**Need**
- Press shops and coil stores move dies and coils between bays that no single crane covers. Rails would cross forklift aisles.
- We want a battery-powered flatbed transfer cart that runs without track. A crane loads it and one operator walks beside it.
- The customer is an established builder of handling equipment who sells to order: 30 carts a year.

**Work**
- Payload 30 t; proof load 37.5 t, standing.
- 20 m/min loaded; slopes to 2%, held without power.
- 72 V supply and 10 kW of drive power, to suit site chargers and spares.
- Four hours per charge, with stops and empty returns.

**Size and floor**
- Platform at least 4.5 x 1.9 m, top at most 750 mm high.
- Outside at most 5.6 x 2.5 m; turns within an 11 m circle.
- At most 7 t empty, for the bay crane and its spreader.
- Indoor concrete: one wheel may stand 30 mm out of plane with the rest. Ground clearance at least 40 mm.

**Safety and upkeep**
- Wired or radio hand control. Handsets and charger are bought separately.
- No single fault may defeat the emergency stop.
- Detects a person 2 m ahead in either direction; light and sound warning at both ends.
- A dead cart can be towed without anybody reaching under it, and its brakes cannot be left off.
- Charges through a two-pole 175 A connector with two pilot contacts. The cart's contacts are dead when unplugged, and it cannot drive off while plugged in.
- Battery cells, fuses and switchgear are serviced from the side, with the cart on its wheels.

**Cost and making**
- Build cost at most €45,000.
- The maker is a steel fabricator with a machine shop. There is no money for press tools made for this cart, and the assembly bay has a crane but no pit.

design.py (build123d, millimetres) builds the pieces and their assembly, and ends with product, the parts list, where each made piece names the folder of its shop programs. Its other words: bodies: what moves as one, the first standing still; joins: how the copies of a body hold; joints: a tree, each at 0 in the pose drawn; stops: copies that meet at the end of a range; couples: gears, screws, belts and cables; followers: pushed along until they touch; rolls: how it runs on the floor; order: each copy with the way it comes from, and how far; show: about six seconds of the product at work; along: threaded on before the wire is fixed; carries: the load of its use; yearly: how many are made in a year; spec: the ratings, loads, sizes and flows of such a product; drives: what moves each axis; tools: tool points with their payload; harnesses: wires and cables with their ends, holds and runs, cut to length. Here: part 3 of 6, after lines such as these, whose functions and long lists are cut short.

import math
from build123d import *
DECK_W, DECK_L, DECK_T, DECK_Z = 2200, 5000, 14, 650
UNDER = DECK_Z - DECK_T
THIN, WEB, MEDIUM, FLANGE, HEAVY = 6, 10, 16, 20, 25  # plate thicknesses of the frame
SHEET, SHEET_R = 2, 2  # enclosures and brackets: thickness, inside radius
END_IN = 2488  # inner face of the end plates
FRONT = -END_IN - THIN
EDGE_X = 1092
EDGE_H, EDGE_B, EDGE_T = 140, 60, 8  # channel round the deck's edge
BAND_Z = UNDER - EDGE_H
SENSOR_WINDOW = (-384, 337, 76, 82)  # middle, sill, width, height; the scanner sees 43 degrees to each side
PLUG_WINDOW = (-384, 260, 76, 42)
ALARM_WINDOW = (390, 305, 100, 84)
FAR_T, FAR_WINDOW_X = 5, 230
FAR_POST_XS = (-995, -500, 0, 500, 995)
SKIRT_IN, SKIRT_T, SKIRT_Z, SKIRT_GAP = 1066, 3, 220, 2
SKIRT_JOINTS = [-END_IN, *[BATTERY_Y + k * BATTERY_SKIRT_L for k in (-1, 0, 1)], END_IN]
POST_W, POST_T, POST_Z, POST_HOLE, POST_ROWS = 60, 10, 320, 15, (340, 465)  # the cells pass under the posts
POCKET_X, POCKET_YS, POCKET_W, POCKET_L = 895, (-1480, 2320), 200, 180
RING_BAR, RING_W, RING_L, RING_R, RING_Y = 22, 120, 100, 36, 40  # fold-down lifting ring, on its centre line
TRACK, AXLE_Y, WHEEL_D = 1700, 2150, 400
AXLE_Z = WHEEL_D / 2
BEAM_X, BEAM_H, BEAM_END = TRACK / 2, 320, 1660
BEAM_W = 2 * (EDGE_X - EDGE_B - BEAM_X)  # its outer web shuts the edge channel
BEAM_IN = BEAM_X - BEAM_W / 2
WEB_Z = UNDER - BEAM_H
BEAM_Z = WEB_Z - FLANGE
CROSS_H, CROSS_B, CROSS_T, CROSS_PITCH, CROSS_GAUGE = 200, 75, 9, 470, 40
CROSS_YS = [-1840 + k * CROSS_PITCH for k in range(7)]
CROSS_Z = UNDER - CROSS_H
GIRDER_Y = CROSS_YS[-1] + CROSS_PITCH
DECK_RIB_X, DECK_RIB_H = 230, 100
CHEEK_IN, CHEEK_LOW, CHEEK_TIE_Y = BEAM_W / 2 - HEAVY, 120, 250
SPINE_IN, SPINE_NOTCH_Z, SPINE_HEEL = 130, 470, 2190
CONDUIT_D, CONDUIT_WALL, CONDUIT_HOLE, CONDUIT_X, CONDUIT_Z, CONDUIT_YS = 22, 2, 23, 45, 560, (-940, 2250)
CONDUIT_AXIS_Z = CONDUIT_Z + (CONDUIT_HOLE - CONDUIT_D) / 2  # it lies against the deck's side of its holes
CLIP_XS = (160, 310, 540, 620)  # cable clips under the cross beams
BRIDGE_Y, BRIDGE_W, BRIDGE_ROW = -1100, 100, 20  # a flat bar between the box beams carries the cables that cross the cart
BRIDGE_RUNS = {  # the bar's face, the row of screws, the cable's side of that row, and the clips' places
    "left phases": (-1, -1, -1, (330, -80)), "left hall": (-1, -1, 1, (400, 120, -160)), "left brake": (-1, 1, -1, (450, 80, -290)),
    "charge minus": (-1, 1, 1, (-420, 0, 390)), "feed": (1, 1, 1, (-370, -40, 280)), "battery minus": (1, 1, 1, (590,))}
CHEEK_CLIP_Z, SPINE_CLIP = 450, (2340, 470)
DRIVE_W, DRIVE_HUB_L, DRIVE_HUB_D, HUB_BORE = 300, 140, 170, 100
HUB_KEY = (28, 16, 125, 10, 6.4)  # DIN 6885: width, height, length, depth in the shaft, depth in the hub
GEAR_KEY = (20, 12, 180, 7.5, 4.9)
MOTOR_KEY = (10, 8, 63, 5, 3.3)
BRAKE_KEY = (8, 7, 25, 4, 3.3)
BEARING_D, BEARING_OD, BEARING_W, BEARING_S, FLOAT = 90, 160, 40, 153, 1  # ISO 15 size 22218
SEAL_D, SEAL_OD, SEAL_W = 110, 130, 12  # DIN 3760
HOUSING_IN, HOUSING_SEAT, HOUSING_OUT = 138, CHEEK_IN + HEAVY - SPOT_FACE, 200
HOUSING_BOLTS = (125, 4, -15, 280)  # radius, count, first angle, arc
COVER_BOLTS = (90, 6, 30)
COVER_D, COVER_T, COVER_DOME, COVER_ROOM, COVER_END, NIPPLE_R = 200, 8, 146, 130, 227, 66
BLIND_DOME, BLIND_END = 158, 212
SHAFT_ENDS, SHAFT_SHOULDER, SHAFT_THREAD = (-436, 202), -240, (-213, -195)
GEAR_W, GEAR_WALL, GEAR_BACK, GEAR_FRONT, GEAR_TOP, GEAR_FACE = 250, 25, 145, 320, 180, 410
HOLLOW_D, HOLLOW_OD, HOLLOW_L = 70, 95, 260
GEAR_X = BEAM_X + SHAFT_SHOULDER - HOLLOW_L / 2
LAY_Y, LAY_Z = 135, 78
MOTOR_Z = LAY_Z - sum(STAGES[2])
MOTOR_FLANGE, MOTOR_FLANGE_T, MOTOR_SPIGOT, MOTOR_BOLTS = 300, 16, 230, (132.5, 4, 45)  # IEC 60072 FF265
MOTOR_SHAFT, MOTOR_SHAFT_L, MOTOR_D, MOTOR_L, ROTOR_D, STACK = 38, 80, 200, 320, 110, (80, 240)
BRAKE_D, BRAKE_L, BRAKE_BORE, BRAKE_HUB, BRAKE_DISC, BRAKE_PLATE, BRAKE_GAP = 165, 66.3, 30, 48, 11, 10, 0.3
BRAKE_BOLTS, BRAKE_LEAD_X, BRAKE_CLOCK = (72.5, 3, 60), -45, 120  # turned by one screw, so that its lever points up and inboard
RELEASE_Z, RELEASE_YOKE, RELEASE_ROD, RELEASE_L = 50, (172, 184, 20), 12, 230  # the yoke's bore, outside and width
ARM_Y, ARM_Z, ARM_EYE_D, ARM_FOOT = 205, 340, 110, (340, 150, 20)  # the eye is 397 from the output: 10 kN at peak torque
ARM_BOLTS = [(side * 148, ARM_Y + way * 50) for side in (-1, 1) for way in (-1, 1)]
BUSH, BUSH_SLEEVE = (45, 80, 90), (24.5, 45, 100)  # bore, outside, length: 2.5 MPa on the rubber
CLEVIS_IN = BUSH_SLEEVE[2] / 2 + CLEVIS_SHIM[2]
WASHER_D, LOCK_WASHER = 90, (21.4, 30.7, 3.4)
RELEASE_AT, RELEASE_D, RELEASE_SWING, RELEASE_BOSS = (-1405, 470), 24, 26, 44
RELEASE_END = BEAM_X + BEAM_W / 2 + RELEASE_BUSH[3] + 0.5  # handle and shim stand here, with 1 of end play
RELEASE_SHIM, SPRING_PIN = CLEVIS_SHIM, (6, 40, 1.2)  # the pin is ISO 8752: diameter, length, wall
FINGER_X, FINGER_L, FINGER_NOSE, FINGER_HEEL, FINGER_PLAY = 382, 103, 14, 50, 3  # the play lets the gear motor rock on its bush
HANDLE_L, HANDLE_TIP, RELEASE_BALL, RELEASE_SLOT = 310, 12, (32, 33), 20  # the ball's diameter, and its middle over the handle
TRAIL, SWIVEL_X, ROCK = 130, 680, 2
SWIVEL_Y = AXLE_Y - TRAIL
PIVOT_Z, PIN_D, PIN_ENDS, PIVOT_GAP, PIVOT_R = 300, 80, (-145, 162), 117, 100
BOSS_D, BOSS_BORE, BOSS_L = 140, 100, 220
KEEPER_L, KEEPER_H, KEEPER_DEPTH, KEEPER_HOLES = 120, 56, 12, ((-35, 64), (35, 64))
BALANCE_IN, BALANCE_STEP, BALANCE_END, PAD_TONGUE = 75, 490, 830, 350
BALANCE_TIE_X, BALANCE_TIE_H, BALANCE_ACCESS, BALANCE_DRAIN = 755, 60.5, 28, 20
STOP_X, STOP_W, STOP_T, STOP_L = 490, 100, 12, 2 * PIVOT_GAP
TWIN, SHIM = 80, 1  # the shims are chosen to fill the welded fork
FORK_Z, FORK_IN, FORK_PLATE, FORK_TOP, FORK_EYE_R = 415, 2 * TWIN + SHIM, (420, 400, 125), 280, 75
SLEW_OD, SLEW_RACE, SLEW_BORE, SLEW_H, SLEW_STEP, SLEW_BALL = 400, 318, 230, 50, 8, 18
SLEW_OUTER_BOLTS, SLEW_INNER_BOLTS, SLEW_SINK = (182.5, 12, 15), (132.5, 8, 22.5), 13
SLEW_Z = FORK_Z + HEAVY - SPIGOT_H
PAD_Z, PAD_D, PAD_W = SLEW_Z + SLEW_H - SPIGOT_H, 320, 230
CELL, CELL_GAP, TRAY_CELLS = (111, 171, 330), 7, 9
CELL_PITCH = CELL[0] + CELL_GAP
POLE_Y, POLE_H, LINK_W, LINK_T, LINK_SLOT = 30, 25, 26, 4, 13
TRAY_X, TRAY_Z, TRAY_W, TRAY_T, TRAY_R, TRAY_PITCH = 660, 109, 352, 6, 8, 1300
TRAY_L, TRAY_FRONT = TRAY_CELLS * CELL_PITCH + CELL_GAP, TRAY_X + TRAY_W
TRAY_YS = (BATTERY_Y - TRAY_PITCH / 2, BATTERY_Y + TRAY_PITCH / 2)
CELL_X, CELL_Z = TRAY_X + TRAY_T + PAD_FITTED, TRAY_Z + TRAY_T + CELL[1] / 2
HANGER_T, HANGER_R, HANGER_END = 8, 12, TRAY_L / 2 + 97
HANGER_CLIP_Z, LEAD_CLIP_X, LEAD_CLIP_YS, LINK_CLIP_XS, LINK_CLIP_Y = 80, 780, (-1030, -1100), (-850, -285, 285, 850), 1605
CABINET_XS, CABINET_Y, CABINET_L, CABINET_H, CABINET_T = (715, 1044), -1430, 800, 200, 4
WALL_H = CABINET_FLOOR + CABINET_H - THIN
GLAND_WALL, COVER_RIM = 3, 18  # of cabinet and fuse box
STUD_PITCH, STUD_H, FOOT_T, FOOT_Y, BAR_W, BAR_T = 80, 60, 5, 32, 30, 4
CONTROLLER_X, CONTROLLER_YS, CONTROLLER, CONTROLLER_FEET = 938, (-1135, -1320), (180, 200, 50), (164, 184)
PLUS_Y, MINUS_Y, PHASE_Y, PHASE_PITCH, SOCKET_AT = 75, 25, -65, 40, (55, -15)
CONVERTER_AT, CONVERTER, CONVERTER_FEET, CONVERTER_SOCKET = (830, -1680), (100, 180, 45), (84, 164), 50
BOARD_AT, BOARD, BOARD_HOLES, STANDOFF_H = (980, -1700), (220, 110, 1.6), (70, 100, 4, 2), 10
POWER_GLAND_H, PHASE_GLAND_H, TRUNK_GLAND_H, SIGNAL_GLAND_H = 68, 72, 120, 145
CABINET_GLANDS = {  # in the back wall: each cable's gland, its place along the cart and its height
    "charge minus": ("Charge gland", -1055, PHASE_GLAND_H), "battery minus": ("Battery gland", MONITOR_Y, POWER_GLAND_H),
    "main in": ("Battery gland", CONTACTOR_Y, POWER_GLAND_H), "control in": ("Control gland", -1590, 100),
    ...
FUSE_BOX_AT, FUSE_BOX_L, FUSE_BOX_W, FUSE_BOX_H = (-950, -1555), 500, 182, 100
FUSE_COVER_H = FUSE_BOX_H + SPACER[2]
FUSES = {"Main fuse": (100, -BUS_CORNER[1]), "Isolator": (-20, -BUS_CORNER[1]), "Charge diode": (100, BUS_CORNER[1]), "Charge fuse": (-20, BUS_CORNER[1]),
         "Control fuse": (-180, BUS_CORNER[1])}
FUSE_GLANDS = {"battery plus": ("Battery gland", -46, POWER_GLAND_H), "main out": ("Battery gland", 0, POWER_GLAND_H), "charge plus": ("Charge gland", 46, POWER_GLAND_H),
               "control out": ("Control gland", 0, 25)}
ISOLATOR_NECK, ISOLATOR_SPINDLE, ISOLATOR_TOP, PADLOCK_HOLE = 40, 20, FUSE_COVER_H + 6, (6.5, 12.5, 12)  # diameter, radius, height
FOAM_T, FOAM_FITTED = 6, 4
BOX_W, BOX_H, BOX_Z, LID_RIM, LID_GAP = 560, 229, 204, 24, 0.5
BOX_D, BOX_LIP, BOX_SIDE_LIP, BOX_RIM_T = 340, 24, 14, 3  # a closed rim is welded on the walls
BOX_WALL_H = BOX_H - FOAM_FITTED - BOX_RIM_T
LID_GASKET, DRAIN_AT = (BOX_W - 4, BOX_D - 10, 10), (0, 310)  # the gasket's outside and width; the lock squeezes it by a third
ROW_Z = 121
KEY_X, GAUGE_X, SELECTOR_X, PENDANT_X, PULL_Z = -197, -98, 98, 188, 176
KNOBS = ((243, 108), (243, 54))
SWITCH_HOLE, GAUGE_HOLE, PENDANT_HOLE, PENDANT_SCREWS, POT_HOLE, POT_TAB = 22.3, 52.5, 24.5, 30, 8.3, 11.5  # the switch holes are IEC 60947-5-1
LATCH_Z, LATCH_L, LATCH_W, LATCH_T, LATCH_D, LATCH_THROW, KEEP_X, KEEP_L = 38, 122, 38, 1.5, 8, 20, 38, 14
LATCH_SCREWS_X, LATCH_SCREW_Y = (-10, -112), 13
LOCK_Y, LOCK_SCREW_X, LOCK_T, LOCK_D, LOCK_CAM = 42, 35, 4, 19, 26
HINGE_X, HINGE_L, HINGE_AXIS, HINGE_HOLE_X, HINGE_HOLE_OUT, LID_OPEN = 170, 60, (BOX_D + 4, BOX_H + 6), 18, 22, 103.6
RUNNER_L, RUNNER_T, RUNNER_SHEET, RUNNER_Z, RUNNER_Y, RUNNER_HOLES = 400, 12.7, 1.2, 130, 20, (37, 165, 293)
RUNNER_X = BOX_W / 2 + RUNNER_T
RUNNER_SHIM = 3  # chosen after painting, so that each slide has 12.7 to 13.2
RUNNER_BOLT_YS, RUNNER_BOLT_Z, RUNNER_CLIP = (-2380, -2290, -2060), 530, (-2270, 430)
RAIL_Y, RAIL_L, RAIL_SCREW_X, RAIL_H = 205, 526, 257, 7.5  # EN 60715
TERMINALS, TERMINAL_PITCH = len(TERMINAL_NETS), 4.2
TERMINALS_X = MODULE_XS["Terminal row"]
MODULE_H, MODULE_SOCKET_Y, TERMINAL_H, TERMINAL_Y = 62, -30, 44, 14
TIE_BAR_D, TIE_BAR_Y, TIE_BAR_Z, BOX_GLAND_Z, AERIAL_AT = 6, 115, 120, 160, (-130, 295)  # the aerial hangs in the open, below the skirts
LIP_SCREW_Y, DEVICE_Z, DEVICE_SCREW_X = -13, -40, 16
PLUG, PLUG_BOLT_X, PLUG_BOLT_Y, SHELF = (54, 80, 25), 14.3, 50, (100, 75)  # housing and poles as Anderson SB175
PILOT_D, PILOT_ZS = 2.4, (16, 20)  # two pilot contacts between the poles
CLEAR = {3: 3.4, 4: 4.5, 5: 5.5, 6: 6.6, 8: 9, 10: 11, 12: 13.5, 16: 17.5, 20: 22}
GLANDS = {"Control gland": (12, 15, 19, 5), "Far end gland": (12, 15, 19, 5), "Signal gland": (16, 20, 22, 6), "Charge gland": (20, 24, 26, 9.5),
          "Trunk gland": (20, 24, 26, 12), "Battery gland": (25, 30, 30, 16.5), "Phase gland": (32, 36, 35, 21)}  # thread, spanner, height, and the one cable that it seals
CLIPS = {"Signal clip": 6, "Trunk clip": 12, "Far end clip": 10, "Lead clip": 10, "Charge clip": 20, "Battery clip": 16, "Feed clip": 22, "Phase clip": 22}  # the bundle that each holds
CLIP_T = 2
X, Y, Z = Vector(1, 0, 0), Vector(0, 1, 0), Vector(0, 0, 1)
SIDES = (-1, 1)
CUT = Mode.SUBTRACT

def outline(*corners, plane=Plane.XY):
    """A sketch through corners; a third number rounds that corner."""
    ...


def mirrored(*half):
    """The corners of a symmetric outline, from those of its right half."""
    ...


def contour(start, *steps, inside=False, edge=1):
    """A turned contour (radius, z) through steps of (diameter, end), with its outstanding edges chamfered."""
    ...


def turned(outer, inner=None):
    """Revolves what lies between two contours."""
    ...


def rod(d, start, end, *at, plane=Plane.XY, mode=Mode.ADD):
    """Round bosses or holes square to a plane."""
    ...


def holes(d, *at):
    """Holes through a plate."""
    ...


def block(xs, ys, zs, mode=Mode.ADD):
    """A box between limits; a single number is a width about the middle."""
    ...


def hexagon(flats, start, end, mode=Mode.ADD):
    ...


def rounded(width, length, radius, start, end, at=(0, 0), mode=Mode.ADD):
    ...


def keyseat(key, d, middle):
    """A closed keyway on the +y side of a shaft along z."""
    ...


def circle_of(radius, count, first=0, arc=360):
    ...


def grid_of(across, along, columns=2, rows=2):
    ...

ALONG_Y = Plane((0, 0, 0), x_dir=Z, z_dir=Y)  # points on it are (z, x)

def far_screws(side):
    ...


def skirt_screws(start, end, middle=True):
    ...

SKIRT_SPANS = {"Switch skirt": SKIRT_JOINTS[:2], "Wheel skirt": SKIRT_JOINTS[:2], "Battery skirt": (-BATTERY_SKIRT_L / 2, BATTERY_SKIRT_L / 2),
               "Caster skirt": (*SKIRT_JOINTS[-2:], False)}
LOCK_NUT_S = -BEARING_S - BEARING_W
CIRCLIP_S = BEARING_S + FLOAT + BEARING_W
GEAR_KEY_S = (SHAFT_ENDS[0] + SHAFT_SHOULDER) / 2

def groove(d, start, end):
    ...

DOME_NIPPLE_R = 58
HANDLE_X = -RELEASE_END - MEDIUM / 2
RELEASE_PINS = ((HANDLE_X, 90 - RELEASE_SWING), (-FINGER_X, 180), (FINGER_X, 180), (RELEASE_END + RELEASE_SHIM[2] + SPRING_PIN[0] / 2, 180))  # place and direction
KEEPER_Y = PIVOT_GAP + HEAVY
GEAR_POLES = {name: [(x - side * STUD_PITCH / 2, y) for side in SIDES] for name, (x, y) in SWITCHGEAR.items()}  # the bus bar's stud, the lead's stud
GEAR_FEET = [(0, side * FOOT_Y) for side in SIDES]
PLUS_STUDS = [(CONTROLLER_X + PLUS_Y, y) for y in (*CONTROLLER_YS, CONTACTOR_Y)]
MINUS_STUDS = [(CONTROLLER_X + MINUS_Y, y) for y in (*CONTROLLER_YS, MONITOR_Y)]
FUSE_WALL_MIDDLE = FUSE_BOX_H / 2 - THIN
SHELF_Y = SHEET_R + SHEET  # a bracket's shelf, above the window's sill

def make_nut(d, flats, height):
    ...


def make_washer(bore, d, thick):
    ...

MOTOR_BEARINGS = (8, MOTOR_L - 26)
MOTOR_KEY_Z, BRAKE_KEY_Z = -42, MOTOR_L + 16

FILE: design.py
def make_motor_rotor():
    with BuildPart() as rotor:
        turned(contour(-MOTOR_SHAFT_L, (MOTOR_SHAFT, 0), (40, MOTOR_BEARINGS[0] + 18), (48, STACK[0]), (ROTOR_D, STACK[1]), (48, MOTOR_BEARINGS[1]),
                       (40, MOTOR_L), (BRAKE_BORE, MOTOR_L + 36)))
        keyseat(MOTOR_KEY, MOTOR_SHAFT, MOTOR_KEY_Z)
        keyseat(BRAKE_KEY, BRAKE_BORE, BRAKE_KEY_Z)
    return rotor.part


def make_motor_bearing():
    return make_washer(40.05, 80, 18)


def make_brake_body():
    with BuildPart() as body:
        low = BRAKE_DISC + BRAKE_PLATE + BRAKE_GAP
        turned(contour(low, (BRAKE_D, BRAKE_L)), contour(low, (BRAKE_HUB + 1, BRAKE_L), inside=True))
        rod(13, 0, low + 1, *circle_of(*BRAKE_BOLTS))
        rod(8.4, 0, BRAKE_L, *circle_of(*BRAKE_BOLTS), mode=CUT)
        for side in SIDES:
            rod(12, side * (BRAKE_D / 2 - 2), side * (RELEASE_YOKE[1] / 2 + 2), (RELEASE_Z, 0), plane=ALONG_Y)
    return body.part


def make_brake_lever():
    """Draws the armature off the disc while it is pressed, and the brake's springs bring it back; its pull rods are left out"""
    bore, outside, width = RELEASE_YOKE
    with BuildPart() as lever:
        rod(outside, RELEASE_Z - width / 2, RELEASE_Z + width / 2)
        rod(RELEASE_ROD, -RELEASE_L, 0, (0, RELEASE_Z), plane=Plane.YZ)
        rod(bore, 0, BRAKE_L, mode=CUT)
        block((width / 2, outside), outside, (0, BRAKE_L), CUT)
        rod(12.2, -outside, outside, (RELEASE_Z, 0), plane=ALONG_Y, mode=CUT)
    return lever.part


def make_brake_armature():
    with BuildPart() as plate:
        rod(BRAKE_D - 1, BRAKE_DISC, BRAKE_DISC + BRAKE_PLATE)
        holes(BRAKE_HUB + 1, (0, 0))
        holes(13.4, *circle_of(*BRAKE_BOLTS))
    return plate.part


def make_brake_disc():
    with BuildPart() as disc:
        rod(130, 0, BRAKE_DISC)
        rod(BRAKE_HUB, 0, 30)
        rod(BRAKE_BORE, 0, 30, mode=CUT)
        block(BRAKE_KEY[0], (0, BRAKE_BORE / 2 + BRAKE_KEY[4]), (0, 30), CUT)
    return disc.part


# ---- Bought: cells and switchgear
TERMINAL_DEPTH = 18
GEAR_STUDS = grid_of(STUD_PITCH, 0, 2, 1)
PHASE_STUDS = [(k * PHASE_PITCH, PHASE_Y) for k in (-1, 0, 1)]
CONTROLLER_STUDS = [(0, PLUS_Y), (0, MINUS_Y), *PHASE_STUDS]
POLES = grid_of(0, 2 * POLE_Y, 1, 2)


def posts(start, end, places):
    """Terminal posts, tapped M8."""
    rod(20, start, end, *places)
    rod(8, end - TERMINAL_DEPTH, end, *places, mode=CUT)


def make_battery_cell():
    with BuildPart() as cell:
        block(CELL[0], CELL[1], (0, CELL[2]))
        chamfer(cell.edges().group_by(Axis.Z)[0], 2)
        posts(CELL[2], CELL[2] + POLE_H, POLES)
        rod(18, CELL[2], CELL[2] + 8)  # the safety valve
    return cell.part


def make_link_cover():
    """Grips the edge of a cell link, and covers it and both its bolts."""
    with BuildPart() as cover:
        for width, height, mode in ((LINK_W + 3, 15, Mode.ADD), (LINK_W - 0.6, 13.5, CUT)):
            with BuildSketch(Plane.XY.offset(-LINK_T / 2 - 1.5)):
                SlotCenterToCenter(CELL_PITCH, width)
            extrude(amount=height, mode=mode)
    return cover.part


def make_pole_cap():
    """Grips an end pole, and covers its bolt and lug; the lead leaves toward +x."""
    with BuildPart() as cap:
        turned([(12, -12), (12, -4), (17, -2), (17, 21)], [(9.8, -12), (9.8, -2), (15, 0), (15, 19), (0, 19), (0, 21)])
        block((0, 20), 24, (-1, 19), CUT)
    return cap.part


def switchgear_base(width, height):
    rounded(STUD_PITCH + 30, width, 5, 0, height)
    rounded(24, 2 * FOOT_Y + 14, 5, 0, FOOT_T)
    holes(CLEAR[5], *GEAR_FEET)
    posts(height, STUD_H, GEAR_STUDS)


def make_fuse():
    with BuildPart() as holder:
        switchgear_base(36, 30)
        block(STUD_PITCH - 16, 16, (STUD_H - 8, STUD_H - 6))
        rounded(34, 24, 3, STUD_H - 13, STUD_H - 1)
    return holder.part


def make_isolator():
    with BuildPart() as switch:
        switchgear_base(46, 50)
        rod(ISOLATOR_NECK, 50, ISOLATOR_TOP)
        rod(ISOLATOR_NECK + 8, FUSE_COVER_H - FOAM_FITTED - 5, FUSE_COVER_H - FOAM_FITTED)  # carries the gasket
        block((8, 17.5), (6.5, 9.5), (ISOLATOR_TOP, ISOLATOR_TOP + 20))  # a padlock ties the handle to it, in the off position
        rod(PADLOCK_HOLE[0], 0, ISOLATOR_NECK, (ISOLATOR_TOP + PADLOCK_HOLE[2], PADLOCK_HOLE[1]), plane=ALONG_Y, mode=CUT)
        rod(ISOLATOR_SPINDLE + 0.3, FUSE_BOX_H - 20, ISOLATOR_TOP, mode=CUT)
    return switch.part


def make_isolator_handle():
    with BuildPart() as handle:
        rod(ISOLATOR_SPINDLE, FUSE_BOX_H - 20, ISOLATOR_TOP + 5)
        rounded(12, ISOLATOR_NECK - 2, 5, ISOLATOR_TOP + 1, ISOLATOR_TOP + 22)
        rod(PADLOCK_HOLE[0], -ISOLATOR_NECK, ISOLATOR_NECK, (-PADLOCK_HOLE[1], ISOLATOR_TOP + PADLOCK_HOLE[2]), plane=Plane.YZ, mode=CUT)
    return handle.part


def make_charge_diode():
    with BuildPart() as diode:
        switchgear_base(36, 40)
    return diode.part


GEAR_SOCKET_H = 58


def make_main_contactor():
    with BuildPart() as contactor:
        switchgear_base(46, 50)
        block(18, 22, (50, GEAR_SOCKET_H))  # the coil's socket
    return contactor.part


def make_battery_monitor():
    with BuildPart() as monitor:
        switchgear_base(44, 25)
        block(STUD_PITCH - 16, 16, (30, 40))  # the shunt
        rounded(40, 40, 3, 25, GEAR_SOCKET_H)
    return monitor.part


def footed_case(size, feet):
    rounded(size[0], size[1], 6, 0, FOOT_T)
    rounded(size[0] - 4, size[1] - 34, 10, FOOT_T, size[2])
    holes(CLEAR[5], *grid_of(*feet))


def make_motor_controller():
    with BuildPart() as controller:
        footed_case(CONTROLLER, CONTROLLER_FEET)
        posts(CONTROLLER[2], STUD_H, CONTROLLER_STUDS)
        for side in SIDES:
            rounded(26, 22, 3, CONTROLLER[2], GEAR_SOCKET_H, (side * SOCKET_AT[0], SOCKET_AT[1]))
    return controller.part


def make_converter():
    with BuildPart() as converter:
        footed_case(CONVERTER, CONVERTER_FEET)
        with Locations((0, 0, CONVERTER[2] + 4)), GridLocations(10, 0, 9, 1):
            Box(3, 60, 8)
        for side in SIDES:
            rounded(22, 20, 3, CONVERTER[2], GEAR_SOCKET_H, (0, side * CONVERTER_SOCKET))
    return converter.part


def make_standoff():
    with BuildPart() as post:
        hexagon(5.5, 0, STANDOFF_H)
        rod(3, -6, 0)
        rod(3, STANDOFF_H - 7, STANDOFF_H, mode=CUT)
    return post.part


def make_gland(name):
    thread, flats, height, cable = GLANDS[name]
    with BuildPart() as gland:
        rod(flats - 1, 0, height)
        fillet(gland.edges().group_by(Axis.Z)[-1], flats / 5)
        hexagon(flats, 0, height / 4)
        hexagon(flats, height / 3, 2 * height / 3)
        rod(thread, -9, 0)
        rod(cable, -9, height, mode=CUT)
    return gland.part


def make_gland_nut(name):
    return make_nut(GLANDS[name][0], GLANDS[name][1] + 2, 5)


def make_breather():
    with BuildPart() as vent:
        hexagon(17, 0, 7)
        rod(12, -10, 0)
    return vent.part


def make_box_drain():
    """Water enters its slots at the floor's level, and leaves its head sideways."""
    with BuildPart() as drain:
        add(make_breather())
        rod(6, -10, 5, mode=CUT)
        block(12, 3, (-10, -1), CUT)
        rod(2.5, -10, 10, (3.75, 0), plane=ALONG_Y, mode=CUT)
    return drain.part


def make_box_drain_nut():
    with BuildPart() as nut:
        add(make_nut(12, 17, 5))
        block(20, 3, (0, 2), CUT)
    return nut.part


def make_conduit_bush():
    with BuildPart() as bush:
        bore = CONDUIT_D - 2 * CONDUIT_WALL
        turned(contour(-10, (bore, 0), (CONDUIT_D, 3), edge=0.5), contour(-10, (bore - 2.4, 3), inside=True, edge=0.5))
    return bush.part


def clip_eye(bundle):
    """Where a P-clip holds its cable, from its screw."""
    return (-bundle / 2 - 10, 0, bundle / 2 + 2.5)


def make_clip(bundle):
    x, _, z = clip_eye(bundle)
    with BuildPart() as clip:
        rod(2 * z, -7.5, 7.5, (z, x), plane=ALONG_Y)
        block((x, 7.5), 15, (0, CLIP_T))
        rod(bundle, -7.5, 7.5, (z, x), plane=ALONG_Y, mode=CUT)
        holes(6.4, (0, 0))
    return clip.part


def make_charging_plug():
    """Its mouth lies on y = 0."""
    with BuildPart() as plug:
        block(PLUG[0], (0, PLUG[1]), (0, PLUG[2]))
        fillet(plug.edges().filter_by(Axis.Y), 4)
        for side in SIDES:
            block((side * 2, side * 24), (0, 30), (3, PLUG[2] - 3), CUT)
            block((side * 7, side * 19), (6, 30), (9, 12))
        rod(PILOT_D, 0, 12, *[(z, 0) for z in PILOT_ZS], plane=ALONG_Y, mode=CUT)
        rod(CLEAR[6], 0, PLUG[2], *[(side * PLUG_BOLT_X, PLUG_BOLT_Y) for side in SIDES], mode=CUT)
    return plug.part


SENSOR_SOCKET, ALARM_SOCKET = (0, 34, 17), (0, 36, 10)


def make_obstacle_sensor():
    """A laser scanner; it stands on z = 0, looks toward -y and scans in a level plane."""
    with BuildPart() as sensor:
        block(52, 52, (0, 40))
        fillet(sensor.edges().filter_by(Axis.Z), 6)
        rod(46, 40, 62)  # its optical window
        rod(50, 62, 70)
        rod(12, 0, SENSOR_SOCKET[1], (SENSOR_SOCKET[2], 0), plane=ALONG_Y)
        rod(4, 0, 8, *grid_of(2 * DEVICE_SCREW_X, 0, 2, 1), mode=CUT)
    return sensor.part


def make_alarm_base():
    with BuildPart() as base:
        rod(58, 0, 20)
        rod(12, 0, ALARM_SOCKET[1], (ALARM_SOCKET[2], 0), plane=ALONG_Y)
        rod(4, 0, 8, *grid_of(2 * DEVICE_SCREW_X, 0, 2, 1), mode=CUT)
    return base.part


def make_alarm_lens():
    with BuildPart() as lens:
        revolve(outline((25, 20), (27.5, 20), (26.5, 56, 12), (0, 56), (0, 54), (24, 54, 10), plane=Plane.XZ), Axis.Z)
    return lens.part


# ---- Bought: fittings of the control box; a panel's outer face is z = 0
SWITCH_DEEP, SWITCH_BLOCK_L = 45, 40


def make_switch_head(face):
    with BuildPart() as head:
        rod(30, 0, 9)
        chamfer(head.edges().group_by(Axis.Z)[-1], 1.5)
        rod(22, -16, 0)
        rod(face + 0.3, 2, 9, mode=CUT)
    return head.part


SWITCH_BLOCKS = {"Key switch": (1, 2), "Emergency stop": (2, 2), "Selector": (3, 3)}  # blocks, and screws on each


def switch_screws(name):
    blocks, screws = SWITCH_BLOCKS[name]
    return grid_of(10, 30 / (screws - 1), blocks, screws)


def make_switch_contacts(name):
    with BuildPart() as contacts:
        block(30, 34, (-20, -12))
        rod(22.1, -16, -12, mode=CUT)
        with GridLocations(10, 0, SWITCH_BLOCKS[name][0], 1):
            block(9.8, SWITCH_BLOCK_L, (-SWITCH_DEEP, -20))
        rod(6.6, -SWITCH_DEEP, 2 - SWITCH_DEEP, *switch_screws(name), mode=CUT)
    return contacts.part


def make_emergency_stop_button():
    with BuildPart() as button:
        rod(40, 20, 36)
        fillet(button.edges().group_by(Axis.Z)[-1], 7)
        rod(18, 7, 20)
        rod(24, 35.4, 36, mode=CUT)
    return button.part


def make_switch_key():
    with BuildPart() as lock:
        rod(19, 2, 10.5)
        block(2, 8, (10, 24))
        extrude(outline(*mirrored((12, 22, 7), (12, 42, 7)), plane=Plane.YZ), 1, both=True)
        rod(5, -1, 1, (0, 37), plane=Plane.YZ, mode=CUT)
    return lock.part


def make_spare_key():
    """Hangs on its ring from the bow of the key in the lock."""
    with BuildPart() as key:
        with Locations((0, -12.8, 37)):
            Torus(11, 0.6)
        rounded(20, 18, 7, 36, 38, (0, -31))
        block(8, (-62, -39), (36, 38))
    return key.part


def make_selector_handle():
    with BuildPart() as handle:
        rod(23, 2, 9.5)
        rounded(8, 27, 3.5, 9.3, 25)
    return handle.part


GAUGE_DEEP = 40


def make_charge_gauge():
    with BuildPart() as gauge:
        rod(62, 0, 6)
        fillet(gauge.edges().group_by(Axis.Z)[-1], 3)
        rod(48, 3.5, 6, mode=CUT)
        with Locations((0, 8, 3.5)), GridLocations(3.2, 0, 10, 1):  # the bar of ten lamps
            Box(2.2, 7, 1, mode=CUT)
        block(24, (-11, -3), (3, 4), CUT)
        rod(52, -GAUGE_DEEP, 0)
    return gauge.part


PENDANT_DEEP, PENDANT_PINS = 16, circle_of(7.5, 8) + circle_of(2.5, 2)


def make_pendant_socket():
    with BuildPart() as socket:
        rounded(38, 38, 4, 0, 2.5)
        rod(27, 0, 16)
        rod(24, -PENDANT_DEEP, 0)
        rod(22, 7, 16, mode=CUT)
        rod(1.5, 7, 14, *PENDANT_PINS)
        holes(CLEAR[3], *grid_of(PENDANT_SCREWS, PENDANT_SCREWS))
    return socket.part


def make_bridging_plug():
    """Stands in for the pendant's stop button while no pendant is plugged in."""
    with BuildPart() as plug:
        rod(22, 7, 26)
        fillet(plug.edges().group_by(Axis.Z)[-1], 2)
        groove(19, 18, 22)
        rod(1.5, 7, 15, *PENDANT_PINS, mode=CUT)
    return plug.part


POT_LUGS = (0, -20, -4.5)


def make_potentiometer_body():
    with BuildPart() as body:
        rod(24, -10, 0)
        block(21, (POT_LUGS[1] - 2, 0), (POT_LUGS[2], -2.5))
        rod(8, 0, 8)
        block((POT_TAB - 0.45, POT_TAB + 0.45), 2.4, (-0.5, 1.5))
        rod(6.1, -1.5, 8, mode=CUT)
    return body.part


def make_potentiometer_shaft():
    with BuildPart() as shaft:
        rod(6, -1.4, 20)
    return shaft.part


def make_speed_dial():
    with BuildPart() as dial:
        add(make_washer(POT_HOLE, 44, 1))
        with Locations((0, 0, 1)), PolarLocations(19, 11, -60, 330):
            Box(4, 0.8, 0.6, mode=CUT)
    return dial.part


def make_speed_knob():
    with BuildPart() as knob:
        turned([(16, 4), (16, 6), (11.5, 9), (10.5, 23)], [(8, 4), (8, 8.5), (3, 8.5), (3, 20), (0, 20), (0, 22), (8, 22), (8, 23)])
        rod(3, 10, 24, *circle_of(11.7, 12, 15), mode=CUT)
    return knob.part


def make_knob_cap():
    with BuildPart() as cap:
        rod(16, 22, 24)
    return cap.part


def make_star_knob():
    with BuildPart() as knob:
        with BuildSketch(Plane.XY.offset(13)) as star:
            Circle(20)
            with PolarLocations(22.4, 7):
                Circle(6, mode=CUT)
            fillet(star.vertices(), 2.4)
        extrude(amount=13)
        chamfer(knob.edges().group_by(Axis.Z)[-1], 1.2)
        rod(11, 22, 26, mode=CUT)
        rod(14, 0, 13)
        rod(8, -16, 0)
    return knob.part


LATCH_AXIS = LATCH_T + LATCH_D / 2 + 0.1


def latch_straps(*spans):
    for span in spans:
        rod(LATCH_D + 3, *span, (0, LATCH_AXIS), plane=Plane.YZ)
        block(span, LATCH_D + 3, (0, LATCH_AXIS))
        rod(LATCH_D + 0.2, *span, (0, LATCH_AXIS + 0.05), plane=Plane.YZ, mode=CUT)


def make_latch_plate():
    """The bolt shoots toward +x, past the box's edge at x = 0."""
    with BuildPart() as plate:
        rounded(LATCH_L, LATCH_W, 3, 0, LATCH_T, (-LATCH_L / 2, 0))
        latch_straps((-62, -1), (1 - LATCH_L, -68 - LATCH_THROW))
        holes(CLEAR[4], *[(x, side * LATCH_SCREW_Y) for x in LATCH_SCREWS_X for side in SIDES])
    return plate.part


def make_latch_bolt():
    with BuildPart() as bolt:
        rod(LATCH_D, LATCH_THROW - LATCH_L, KEEP_X + 10, (0, LATCH_AXIS), plane=Plane.YZ)
        chamfer(bolt.edges().filter_by(GeomType.CIRCLE), 1)
        rod(6, LATCH_AXIS, 15, (-65, 0))
        rod(11, 14, 20, (-65, 0))
    return bolt.part


def make_latch_keep():
    with BuildPart() as keep:
        rounded(KEEP_L, LATCH_W, 3, 0, LATCH_T, (KEEP_X, 0))
        latch_straps((KEEP_X - KEEP_L / 2, KEEP_X + KEEP_L / 2))
        holes(CLEAR[4], *[(KEEP_X, side * LATCH_SCREW_Y) for side in SIDES])
    return keep.part


CAM_Z = BOX_WALL_H - BOX_H - SHEET  # the rim's underside, from the top of the lid


def make_lid_lock_body():
    with BuildPart() as body:
        rounded(84, 28, 6, 0, LOCK_T)
        rod(LOCK_D, CAM_Z + 0.5, 0)
        holes(12.1, (0, 0))
        holes(CLEAR[4], *grid_of(2 * LOCK_SCREW_X, 0, 2, 1))
    return body.part


def make_lid_lock_wing():
    with BuildPart() as wing:
        rounded(18, LOCK_CAM + 9, 6, CAM_Z - 3, CAM_Z, (0, 4.5 - LOCK_CAM / 2))
        chamfer(wing.edges().group_by(Axis.Z)[-1], 2.2)  # the cam rides under the rim, and draws the lid onto its gasket
        rod(12, CAM_Z, LOCK_T)
        rod(20, LOCK_T, 7)
        extrude(outline(*mirrored((14, 7), (14, 20, 6)), plane=Plane.XZ), 2, both=True)
    return wing.part


HINGE_WALL, HINGE_TOP = BOX_D - HINGE_AXIS[0], BOX_H + SHEET - HINGE_AXIS[1]  # the faces under the leaves, from the pin


def make_hinge_box_leaf():
    """The pin lies on the x axis."""
    with BuildPart() as leaf:
        block(HINGE_L, (HINGE_WALL, HINGE_WALL + 3), (-HINGE_HOLE_OUT - 8, -5.2))
        for side in SIDES:
            span = (side * HINGE_L / 4, side * HINGE_L / 2)
            rod(10, *span, plane=Plane.YZ)
            block(span, (HINGE_WALL, HINGE_WALL + 3), (-6, 0))
        rod(5, -HINGE_L / 2, HINGE_L / 2, plane=Plane.YZ)
        rod(CLEAR[4], -10, 10, *[(-HINGE_HOLE_OUT, side * HINGE_HOLE_X) for side in SIDES], plane=ALONG_Y, mode=CUT)
    return leaf.part


def make_hinge_lid_leaf():
    with BuildPart() as leaf:
        block(HINGE_L, (-HINGE_HOLE_OUT - 20, -6), (HINGE_TOP, HINGE_TOP + 3))
        block(HINGE_L / 2 - 0.2, (-7, 0), (HINGE_TOP, HINGE_TOP + 3))
        rod(10, 0.1 - HINGE_L / 4, HINGE_L / 4 - 0.1, plane=Plane.YZ)
        rod(5, -HINGE_L / 2, HINGE_L / 2, plane=Plane.YZ, mode=CUT)
        holes(CLEAR[4], *[(side * HINGE_HOLE_X, -HINGE_HOLE_OUT - 12) for side in SIDES])
    return leaf.part


def runner_rail(height, web, lip, wall):
    """A rail that reaches back from x = 0; its ball tracks are drawn as part of its edges."""
    way = math.copysign(RUNNER_SHEET, lip - web)
    block((-RUNNER_L, 0), height, (web, lip))
    block((-RUNNER_L, 0), height - 2 * wall, (web + way, lip), CUT)


def make_runner_outer_rail():
    with BuildPart() as rail:
        runner_rail(45, 0, 11, 3.7)
        block((-RUNNER_L, 0), 42.6, (5.9, 9.1), CUT)
        holes(CLEAR[4], *[(-x, 0) for x in RUNNER_HOLES])
    return rail.part


def make_runner_middle_rail():
    with BuildPart() as rail:
        runner_rail(37, 3.8, 11.3, 3.4)
        for side in SIDES:
            block((-RUNNER_L, 0), (side * 13.5, side * 21.25), (6, 9))
        holes(10, *[(-x, 0) for x in RUNNER_HOLES])
        block((4 - RUNNER_L / 2, 8 - RUNNER_L / 2), 10, (4, 8.5))  # stops the inner rail
    return rail.part


def make_runner_inner_rail():
    with BuildPart() as rail:
        runner_rail(29.8, RUNNER_T, 5.2, 2.7)
        for side in SIDES:
            block((-RUNNER_L, 0), (side * 13.45, side * 16), (5.9, 9.1), CUT)
        block((-RUNNER_L, 4 - RUNNER_L), 10, (6, RUNNER_T))
        holes(CLEAR[4], *[(-x, 0) for x in RUNNER_HOLES])
    return rail.part

def make_device_rail():
    with BuildPart() as rail:
        block(RAIL_L, 27, (0, RAIL_H))
        block(RAIL_L, 35, (RAIL_H - 1, RAIL_H))
        block(RAIL_L, 25, (1, RAIL_H), CUT)
        holes(CLEAR[4], *grid_of(2 * RAIL_SCREW_X, 0, 2, 1))
    return rail.part


def rail_module(length, width, height):
    """A case whose foot grips the device rail."""
    rounded(length, width, 2, 4, height)
    block(length, 28, (0, RAIL_H), CUT)
    block(length, 35, (RAIL_H - 1, RAIL_H), CUT)


def make_programmable_controller():
    with BuildPart() as controller:
        rail_module(170, 90, MODULE_H)
        rounded(166, 44, 3, MODULE_H, MODULE_H + 8, (0, 12))
    return controller.part


def make_safety_relay():
    with BuildPart() as relay:
        rail_module(67.5, 90, MODULE_H)
        rounded(67.5, 56, 2, MODULE_H, MODULE_H + 30, (0, 17))
    return relay.part


def make_circuit_breaker():
    with BuildPart() as breaker:
        rail_module(36, 90, MODULE_H)
        rod(6, MODULE_H, MODULE_H + 3, *[(x, 15) for x, _ in grid_of(8, 0, 4, 1)])  # a reset button for each channel
    return breaker.part


RADIO_COAX_Y = 25


def make_radio_receiver():
    with BuildPart() as receiver:
        rail_module(100, 90, MODULE_H)
        rod(6.35, MODULE_H, MODULE_H + 6, (0, RADIO_COAX_Y))
    return receiver.part


def make_terminal_row():
    with BuildPart() as row:
        rail_module((TERMINALS + 3) * TERMINAL_PITCH, 48, TERMINAL_H)
        rod(3.2, TERMINAL_H - 2, TERMINAL_H, *grid_of(TERMINAL_PITCH, 2 * TERMINAL_Y, TERMINALS, 2), mode=CUT)
    return row.part


def make_aerial():
    with BuildPart() as aerial:
        turned([(3.175, -10), (3.175, 0), (6, 0), (6, 18), (4, 24), (3.5, 80)])
    return aerial.part


# ---- Where each copy stands; of a pair, the first is on the left
def frame(origin, x_dir, z_dir):
    return Plane(origin, x_dir=x_dir, z_dir=z_dir).location


def lengthwise(x, y=0, z=0):
    return frame((x, y, z), Y, X)


def crosswise(y, x=0, z=0, side=1):
    return frame((x, y, z), X * side, Y * -side)


def facing(origin, way):
    return Plane(origin, z_dir=way).location


def on(frames, z=0, places=((0, 0),), turn=Location()):
    """Copies in each of the frames, at a height and at each of the places."""
    return [at * Pos(u, v, z) * turn for at in frames for u, v in places]


def keyed(frames, key, d, middle):
    return [at * frame((0, d / 2 - key[3], middle), Z, Y) for at in frames]


FLIP = Rot(0, 180, 0)
DRIVES = [frame((s * BEAM_X, -AXLE_Y, AXLE_Z), Y * s, X * s) for s in SIDES]
INBOARD = on(DRIVES, turn=FLIP)
HOUSINGS = [at for pair in zip(DRIVES, INBOARD) for at in pair]
GEARS = [Pos(s * GEAR_X, -AXLE_Y, AXLE_Z) for s in SIDES]
MOTORS = [at * frame((0, GEAR_FACE, MOTOR_Z), X * -s, Y) for at, s in zip(GEARS, SIDES)]
BRAKES = [at * Pos(0, 0, MOTOR_L) * Rot(0, 0, -s * BRAKE_CLOCK) for at, s in zip(MOTORS, SIDES)]
RELEASE = lengthwise(0, *RELEASE_AT)
HANDLE = RELEASE * Pos(0, 0, HANDLE_X) * Rot(0, 0, -RELEASE_SWING)
ARM_EYES = [at * frame((0, ARM_Y, ARM_Z), Y * s, X * s) for at, s in zip(GEARS, SIDES)]
WASHER_S = HOLLOW_L - SHAFT_SHOULDER
PIVOT = frame((0, SWIVEL_Y, PIVOT_Z), -X, Y)
SWIVELS = [Pos(s * SWIVEL_X, SWIVEL_Y) for s in SIDES]
AXLES = [frame((s * SWIVEL_X, AXLE_Y, AXLE_Z), Y * s, X * s) for s in SIDES]
CASTER_WHEELS = [at * Pos(0, 0, s * TWIN) for at in AXLES for s in SIDES]
HUB_ENDS = [at * turn for at in CASTER_WHEELS for turn in (Location(), FLIP)]
POCKETS = [(s, y) for y in POCKET_YS for s in SIDES]
RIB_YS = [y + WEB / 2 for y in CROSS_YS] + [GIRDER_Y + MEDIUM / 2, BEAM_END - MEDIUM / 2]
SKIRT_MIDDLES = [(a + b) / 2 for a, b in zip(SKIRT_JOINTS, SKIRT_JOINTS[1:-1])]
POST_YS = sorted([POST_W / 2 - END_IN, *SKIRT_JOINTS[1:-1], *[y + POST_HOLE for y in SKIRT_MIDDLES], END_IN - POST_W / 2])
SKIRTS = {"Switch skirt": [(-1, 0)], "Wheel skirt": [(1, 0)], "Battery skirt": [(s, y) for s in SIDES for y in SKIRT_MIDDLES[1:]], "Caster skirt": [(s, 0) for s in SIDES]}
SIDE_SCREWS = [facing((s * (SKIRT_IN + SKIRT_T), y + u, z), X * s) for name, places in SKIRTS.items() for s, y in places for u, z in skirt_screws(*SKIRT_SPANS[name])]
FAR_PLATE = crosswise(END_IN + FAR_T / 2, side=-1)
TRAYS = [frame((0, y, 0), X * s, Z) for s in SIDES for y in TRAY_YS]
TRAY_HANGERS = [at * frame((TRAY_X + TRAY_W / 2, 0, BEAM_Z), Y * s, -Z) for at in TRAYS for s in SIDES]
CELL_YS, LINK_YS, SPACER_YS = [[y for y, _ in grid_of(CELL_PITCH, 0, TRAY_CELLS + more, 1)] for more in (0, -1, 1)]
POLE_X, END_POLES = CELL_X + CELL[2] + POLE_H, [(CELL_YS[0], -POLE_Y), (CELL_YS[-1], POLE_Y)]  # every other cell lies turned over
TRAY_POLES = [at * frame((POLE_X, y, CELL_Z + v), Y * s, X) for at in TRAYS for (y, v), s in zip(END_POLES, SIDES)]
FUSE_BOX = frame((*FUSE_BOX_AT, BEAM_Z - FUSE_BOX_W / 2), Y, -X)
FUSE_ENDS = [frame((FUSE_BOX_AT[0] - FUSE_WALL_MIDDLE, FUSE_BOX_AT[1], BEAM_Z), Y * s, -Z) for s in SIDES]
FUSE_POLES = {name: [(x + u, y) for u, _ in GEAR_STUDS] for name, (x, y) in FUSES.items()}
FUSE_STUDS = [stud for pair in FUSE_POLES.values() for stud in pair]
FUSE_OUTLETS = [FUSE_POLES["Main fuse"][1], FUSE_POLES["Charge diode"][1], FUSE_POLES["Control fuse"][0]]  # the studs without a bus bar
CABINET = Pos(0, 0, BEAM_Z - THIN - WALL_H)
CABINET_DOOR = lengthwise(CABINET_XS[1] + THIN, CABINET_Y, BEAM_Z - CABINET_H / 2)
BREATHER = CABINET * facing((CABINET_XS[0], CABINET_Y, SIGNAL_GLAND_H), -X)
TO_DOOR = Rot(0, 0, -90)
CONTROLLERS = on([CABINET], 0, [(CONTROLLER_X, y) for y in CONTROLLER_YS], TO_DOOR)
BAR_STUDS = PLUS_STUDS + MINUS_STUDS
BARE_STUDS = [stud for pair in GEAR_POLES.values() for stud in pair if stud not in BAR_STUDS]
BOX = Pos(0, FRONT, BOX_Z)
RUNNERS = [BOX * frame((s * RUNNER_X, RUNNER_Y, RUNNER_Z), -Y, X * -s) for s in SIDES]
LATCH = BOX * frame((-BOX_W / 2, 0, LATCH_Z), -X, -Y)
LOCK = BOX * Pos(0, LOCK_Y, BOX_H + SHEET)
HINGES = [BOX * Pos(s * HINGE_X, *HINGE_AXIS) for s in SIDES]
RAIL = BOX * Pos(0, RAIL_Y, SHEET)
KEY, GAUGE, STOP, SELECTOR, PENDANT = [BOX * crosswise(0, x, ROW_Z) for x in (KEY_X, GAUGE_X, 0, SELECTOR_X, PENDANT_X)]
PULL, *DIALS = [BOX * crosswise(0, x, z) for x, z in ((0, PULL_Z), *KNOBS)]
AERIAL, DRAIN = on([BOX], 0, (AERIAL_AT, DRAIN_AT), FLIP)
SENSOR_BRACKETS = [crosswise(FRONT, *SENSOR_WINDOW[:2]), crosswise(END_IN + FAR_T, FAR_WINDOW_X, SENSOR_WINDOW[1], -1)]
ALARM_BRACKETS = [crosswise(FRONT, *ALARM_WINDOW[:2]), crosswise(END_IN + FAR_T, -FAR_WINDOW_X, ALARM_WINDOW[1], -1)]
SENSORS, ALARMS = [[at * frame((0, SHELF_Y, DEVICE_Z), X, Y) for at in brackets] for brackets in (SENSOR_BRACKETS, ALARM_BRACKETS)]
CHARGE_PLUG = Pos(PLUG_WINDOW[0], -END_IN, PLUG_WINDOW[1] + 2)  # the charger's half passes clear over the sill
PLUG_BOLTS = [(s * PLUG_BOLT_X, PLUG_BOLT_Y) for s in SIDES]
GLAND_AT = {  # where a cable passes a wall: its gland, the place, and the wall's thickness
    **{lead: (name, CABINET * frame((CABINET_XS[0], y, z), Z, -X), GLAND_WALL) for lead, (name, y, z) in CABINET_GLANDS.items()},
    **{lead: (name, FUSE_BOX * lengthwise(FUSE_BOX_L / 2 + GLAND_WALL, v, h), GLAND_WALL) for lead, (name, v, h) in FUSE_GLANDS.items()},
    "box": ("Trunk gland", BOX * crosswise(BOX_D, TERMINALS_X, BOX_GLAND_Z, -1), SHEET)}


def under_beam(k, x, eye=-X):
    """A clip whose cable passes on this side of its screw."""
    return frame((x, CROSS_YS[k] + CROSS_GAUGE, CROSS_Z), -eye, -Z)


def under_flange(x, y):
    return frame((x, y, BEAM_Z), -Y, -Z)


def on_cheek(side):
    return frame((side * BEAM_IN, -AXLE_Y, CHEEK_CLIP_Z), Z, X * -side)


def on_bridge(run, across=Y):
    face, row, side, places = BRIDGE_RUNS[run]
    return [frame((x, BRIDGE_Y + row * BRIDGE_ROW, WEB_Z - WEB * (face < 0)), across * -side, Z * face) for x in places]


CLIP_RUNS = {  # each run's clips, in their order along it
    "sensor": ("Trunk clip", [*[under_beam(0, x, Y) for x in (CLIP_XS[2], CLIP_XS[0], -CLIP_XS[0])], frame((-RUNNER_X - THIN, *RUNNER_CLIP), Z, -X)]),
    "alarm": ("Signal clip", [under_beam(0, CLIP_XS[3], X), on_cheek(1)]),
    "trunk": ("Trunk clip", [under_beam(0, CLIP_XS[1], -Y)]),
    "far end": ("Far end clip", [under_beam(1, CLIP_XS[0]), frame((SPINE_IN, *SPINE_CLIP), -Y, -X)]),
    "left phases": ("Phase clip", on_bridge("left phases")),
    "left hall": ("Signal clip", on_bridge("left hall")),
    "left brake": ("Signal clip", on_bridge("left brake")),
    "charge": ("Charge clip", [on_cheek(-1), under_beam(0, -CLIP_XS[3]), under_beam(1, -CLIP_XS[2])]),
    "charge plus": ("Lead clip", [under_flange(-LEAD_CLIP_X, LEAD_CLIP_YS[1])]),
    "charge minus": ("Lead clip", on_bridge("charge minus")),
    "feed": ("Feed clip", [under_flange(-LEAD_CLIP_X, LEAD_CLIP_YS[0]), *on_bridge("feed"), under_beam(1, CLIP_XS[2], X)]),
    "battery minus": ("Battery clip", [TRAY_HANGERS[4] * frame((TRAY_L / 2 + HANGER_T, 0, HANGER_CLIP_Z), -Z, X), *on_bridge("battery minus", X), under_beam(1, CLIP_XS[3], X)]),
    "cross link": ("Battery clip", [under_flange(x, LINK_CLIP_Y) for x in LINK_CLIP_XS])}
CLIP_AT = {name: [at for kind, places in CLIP_RUNS.values() if kind == name for at in places] for name in CLIPS}

AT = {
    "Deck": [Pos(0, 0, DECK_Z - DECK_T / 2)],
    "Control end plate": [crosswise(FRONT + THIN / 2)],
    "Far end plate": [FAR_PLATE], "Far sensor panel": [FAR_PLATE], "Far alarm panel": [FAR_PLATE],
    **{name: [lengthwise(s * (SKIRT_IN + SKIRT_T / 2), y) for s, y in places] for name, places in SKIRTS.items()},
    "Skirt screw": SIDE_SCREWS + on([FAR_PLATE], FAR_T / 2, far_screws(-1) + far_screws(1)),
    "Skirt post": [lengthwise(s * (SKIRT_IN - POST_T / 2), y) for s in SIDES for y in POST_YS] + [crosswise(END_IN - POST_T / 2, x) for x in FAR_POST_XS],
    "Edge channel": [frame((s * EDGE_X, 0, BAND_Z + EDGE_H / 2), Y, X * -s) for s in SIDES],
    "End beam": [frame((0, s * END_IN, BAND_Z + EDGE_H / 2), X * -s, Y * -s) for s in SIDES],
    "Pocket frame": [frame((s * BEAM_X, y, UNDER - HEAVY / 2), X * s, Z) for s, y in POCKETS],
    "Pocket floor": [Pos(s * BEAM_X, y, UNDER - HEAVY - FLANGE / 2) for s, y in POCKETS],
    "Lifting lug": [lengthwise(s * POCKET_X, y + RING_Y, UNDER - HEAVY) for s, y in POCKETS],
    "Lifting ring": [Pos(s * POCKET_X, y + RING_Y, UNDER - HEAVY + RING_BAR / 2) for s, y in POCKETS],
    "Plug shelf": on([CHARGE_PLUG], -THIN / 2),
    "Beam web": [lengthwise(s * (BEAM_X + k * (BEAM_W - WEB) / 2)) for s in SIDES for k in SIDES],
    "Beam flange": [frame((s * BEAM_X, 0, BEAM_Z + FLANGE / 2), X * s, Z * s) for s in SIDES],
    "Beam rib": [crosswise(y, s * BEAM_X, UNDER) for s in SIDES for y in RIB_YS],
    "Wheel cheek": [frame((s * (BEAM_X + k * (CHEEK_IN + HEAVY / 2)), -AXLE_Y, AXLE_Z), Y * s * k, X * s * k) for s in SIDES for k in SIDES],
    "Cheek tie": [crosswise(k * CHEEK_TIE_Y - AXLE_Y, s * BEAM_X, UNDER) for s in SIDES for k in SIDES],
    "Cross beam": [frame((0, y, CROSS_Z + CROSS_H / 2), X, Y) for y in CROSS_YS],
    "Cable bridge": [Pos(0, BRIDGE_Y, WEB_Z - WEB / 2)],
    "Deck rib": [lengthwise(s * DECK_RIB_X, y, UNDER) for y in CROSS_YS for s in SIDES],
    "Bay rib": [crosswise(SWIVEL_Y + k * (PIVOT_GAP + HEAVY / 2), 0, UNDER, s) for s in SIDES for k in SIDES],
    "Outrigger": [crosswise(y, side=s) for s in SIDES for y in POST_YS[1:-1]],
    "Girder web": [crosswise(y) for y in RIB_YS[-2:]],
    "Girder rib": [lengthwise(s * (SPINE_IN + HEAVY / 2), (GIRDER_Y + BEAM_END) / 2, UNDER) for s in SIDES],
    "Girder flange": [Pos(0, 0, BEAM_Z + FLANGE / 2)],
    "Spine plate": [lengthwise(s * (SPINE_IN + HEAVY / 2)) for s in SIDES],
    "Pivot cheek": [crosswise(SWIVEL_Y + s * (PIVOT_GAP + HEAVY / 2), 0, PIVOT_Z) for s in SIDES],
    "Stop block": [Pos(s * STOP_X, SWIVEL_Y, UNDER - STOP_T / 2) for s in SIDES],
    "Box hanger": [lengthwise(s * (RUNNER_X + THIN + RUNNER_SHIM + WEB / 2)) for s in SIDES],
    "Torque lug": [lengthwise(s * GEAR_X + k * (CLEVIS_IN + MEDIUM / 2)) for s in SIDES for k in SIDES],
    "Conduit": [facing((CONDUIT_X, 0, CONDUIT_AXIS_Z), Y)],
    "Conduit bush": [facing((CONDUIT_X, y, CONDUIT_AXIS_Z), Y * s) for y, s in zip(CONDUIT_YS, SIDES)],

    "Drive shaft": DRIVES, "Drive wheel core": DRIVES, "Drive tread": DRIVES,
    "Hub key": keyed(DRIVES, HUB_KEY, HUB_BORE, 0),
    "Gearbox key": keyed(DRIVES, GEAR_KEY, HOLLOW_D, GEAR_KEY_S),
    "Shaft sleeve": on(INBOARD, DRIVE_HUB_L / 2),
    "Bearing housing": HOUSINGS,
    "Housing seal": on(HOUSINGS, HOUSING_IN + SEAL_W, turn=FLIP),  # its lip faces the wheel, and lets spent grease out; it goes onto its seat over a fitting cone
    "Drive bearing": [at * Pos(0, 0, BEARING_S + BEARING_W / 2 + FLOAT * (k % 2 == 0)) for k, at in enumerate(HOUSINGS)],
    "Bearing circlip": on(DRIVES, CIRCLIP_S),
    "Bearing lock nut": on(INBOARD, -LOCK_NUT_S),
    "Blind cover": DRIVES, "Seal cover": INBOARD,
    "Cover seal": on(INBOARD, COVER_END, turn=FLIP),
    "Cover bolt": on(HOUSINGS, HOUSING_OUT + COVER_T, circle_of(*COVER_BOLTS)),
    "Housing bolt": on(HOUSINGS, HOUSING_OUT, circle_of(*HOUSING_BOLTS)),
    "Grease nipple": on(DRIVES, BLIND_END, [(0, -NIPPLE_R)]) + [PIVOT * Pos(0, 0, PIN_ENDS[0]) * FLIP, PIVOT * Pos(0, 0, PIN_ENDS[1])],
    "Angled grease nipple": on(INBOARD, COVER_END, [(0, -DOME_NIPPLE_R)]),
    "Gearbox": GEARS,
    "Gearbox layshaft": [at * lengthwise(0, LAY_Y, LAY_Z) for at in GEARS],
    "Gearbox bevel shaft": [at * facing((0, LAY_Y, LAY_Z), Y) for at in GEARS],
    "Shaft washer": on(INBOARD, WASHER_S + WEB / 2),
    "Shaft bolt": on(INBOARD, WASHER_S + WEB + LOCK_WASHER[2]),
    "Wedge lock washer": on(INBOARD, WASHER_S + WEB),
    "Torque arm bolt": on(GEARS, GEAR_TOP - ARM_FOOT[2], ARM_BOLTS, FLIP),
    "Torque bush": on(ARM_EYES, -BUSH[2] / 2),
    "Bush sleeve": on(ARM_EYES, -BUSH_SLEEVE[2] / 2),
    "Clevis shim": on([at * turn for at in ARM_EYES for turn in (Location(), FLIP)], BUSH_SLEEVE[2] / 2),
    "Torque bush bolt": on(ARM_EYES, -CLEVIS_IN - MEDIUM, turn=FLIP),
    "Torque bush nut": on(ARM_EYES, CLEVIS_IN + MEDIUM),
    "Motor": MOTORS,
    "Motor bearing": [at * Pos(0, 0, z) for at in MOTORS for z in MOTOR_BEARINGS],
    "Motor key": keyed(MOTORS, MOTOR_KEY, MOTOR_SHAFT, MOTOR_KEY_Z),
    "Motor bolt": on(MOTORS, MOTOR_FLANGE_T, circle_of(*MOTOR_BOLTS)),
    "Brake": BRAKES, "Brake disc": on(MOTORS, MOTOR_L),
    "Brake key": keyed(MOTORS, BRAKE_KEY, BRAKE_BORE, BRAKE_KEY_Z),
    "Brake screw": on(BRAKES, BRAKE_L, circle_of(*BRAKE_BOLTS)),
    "Release bush": [RELEASE * facing((0, 0, s * (BEAM_X + k * BEAM_W / 2)), Z * s * k) for s in SIDES for k in SIDES],
    "Release shaft": [RELEASE], "Release handle": [HANDLE],
    "Release finger": [RELEASE * Pos(0, 0, s * FINGER_X) for s in SIDES],
    "Release shim": on([RELEASE], RELEASE_END),
    "Release pin": [RELEASE * Rot(0, 0, angle) * lengthwise(SPRING_PIN[1] / 2, 0, x) for x, angle in RELEASE_PINS],
    "Release knob": on([HANDLE], -MEDIUM / 2, [(HANDLE_L, 0)], FLIP),

    "Balance side": [crosswise(SWIVEL_Y + s * (BALANCE_IN + HEAVY / 2)) for s in SIDES],
    "Balance upper flange": [Pos(0, SWIVEL_Y)], "Balance lower flange": [Pos(0, SWIVEL_Y)],
    "Balance tie": [lengthwise(s * BALANCE_TIE_X, SWIVEL_Y, PAD_Z + HEAVY) for s in SIDES],
    "Swivel pad": [frame((s * SWIVEL_X, SWIVEL_Y, PAD_Z + HEAVY / 2), X * s, Z) for s in SIDES],
    "Pivot boss": [PIVOT], "Pivot pin": [PIVOT],
    "Pivot bush": on([PIVOT, PIVOT * FLIP], BOSS_L / 2),
    "Keeper plate": on([PIVOT], KEEPER_Y + WEB / 2),
    "Keeper bolt": on([PIVOT], KEEPER_Y + WEB, KEEPER_HOLES),
    "Slewing ring": on(SWIVELS, SLEW_Z),
    "Fork screw": on(SWIVELS, SLEW_Z + SLEW_H - SLEW_STEP - SLEW_SINK, circle_of(*SLEW_OUTER_BOLTS)),
    "Pad screw": on(SWIVELS, PAD_Z + HEAVY, circle_of(*SLEW_INNER_BOLTS)),
    "Fork plate": on(SWIVELS, FORK_Z + HEAVY / 2),
    "Fork cheek": [at * lengthwise(s * (FORK_IN + HEAVY / 2), TRAIL, AXLE_Z) for at in SWIVELS for s in SIDES],
    "Caster axle": AXLES,
    "Axle shim": on([at * turn for at in AXLES for turn in (Location(), FLIP)], 2 * TWIN),
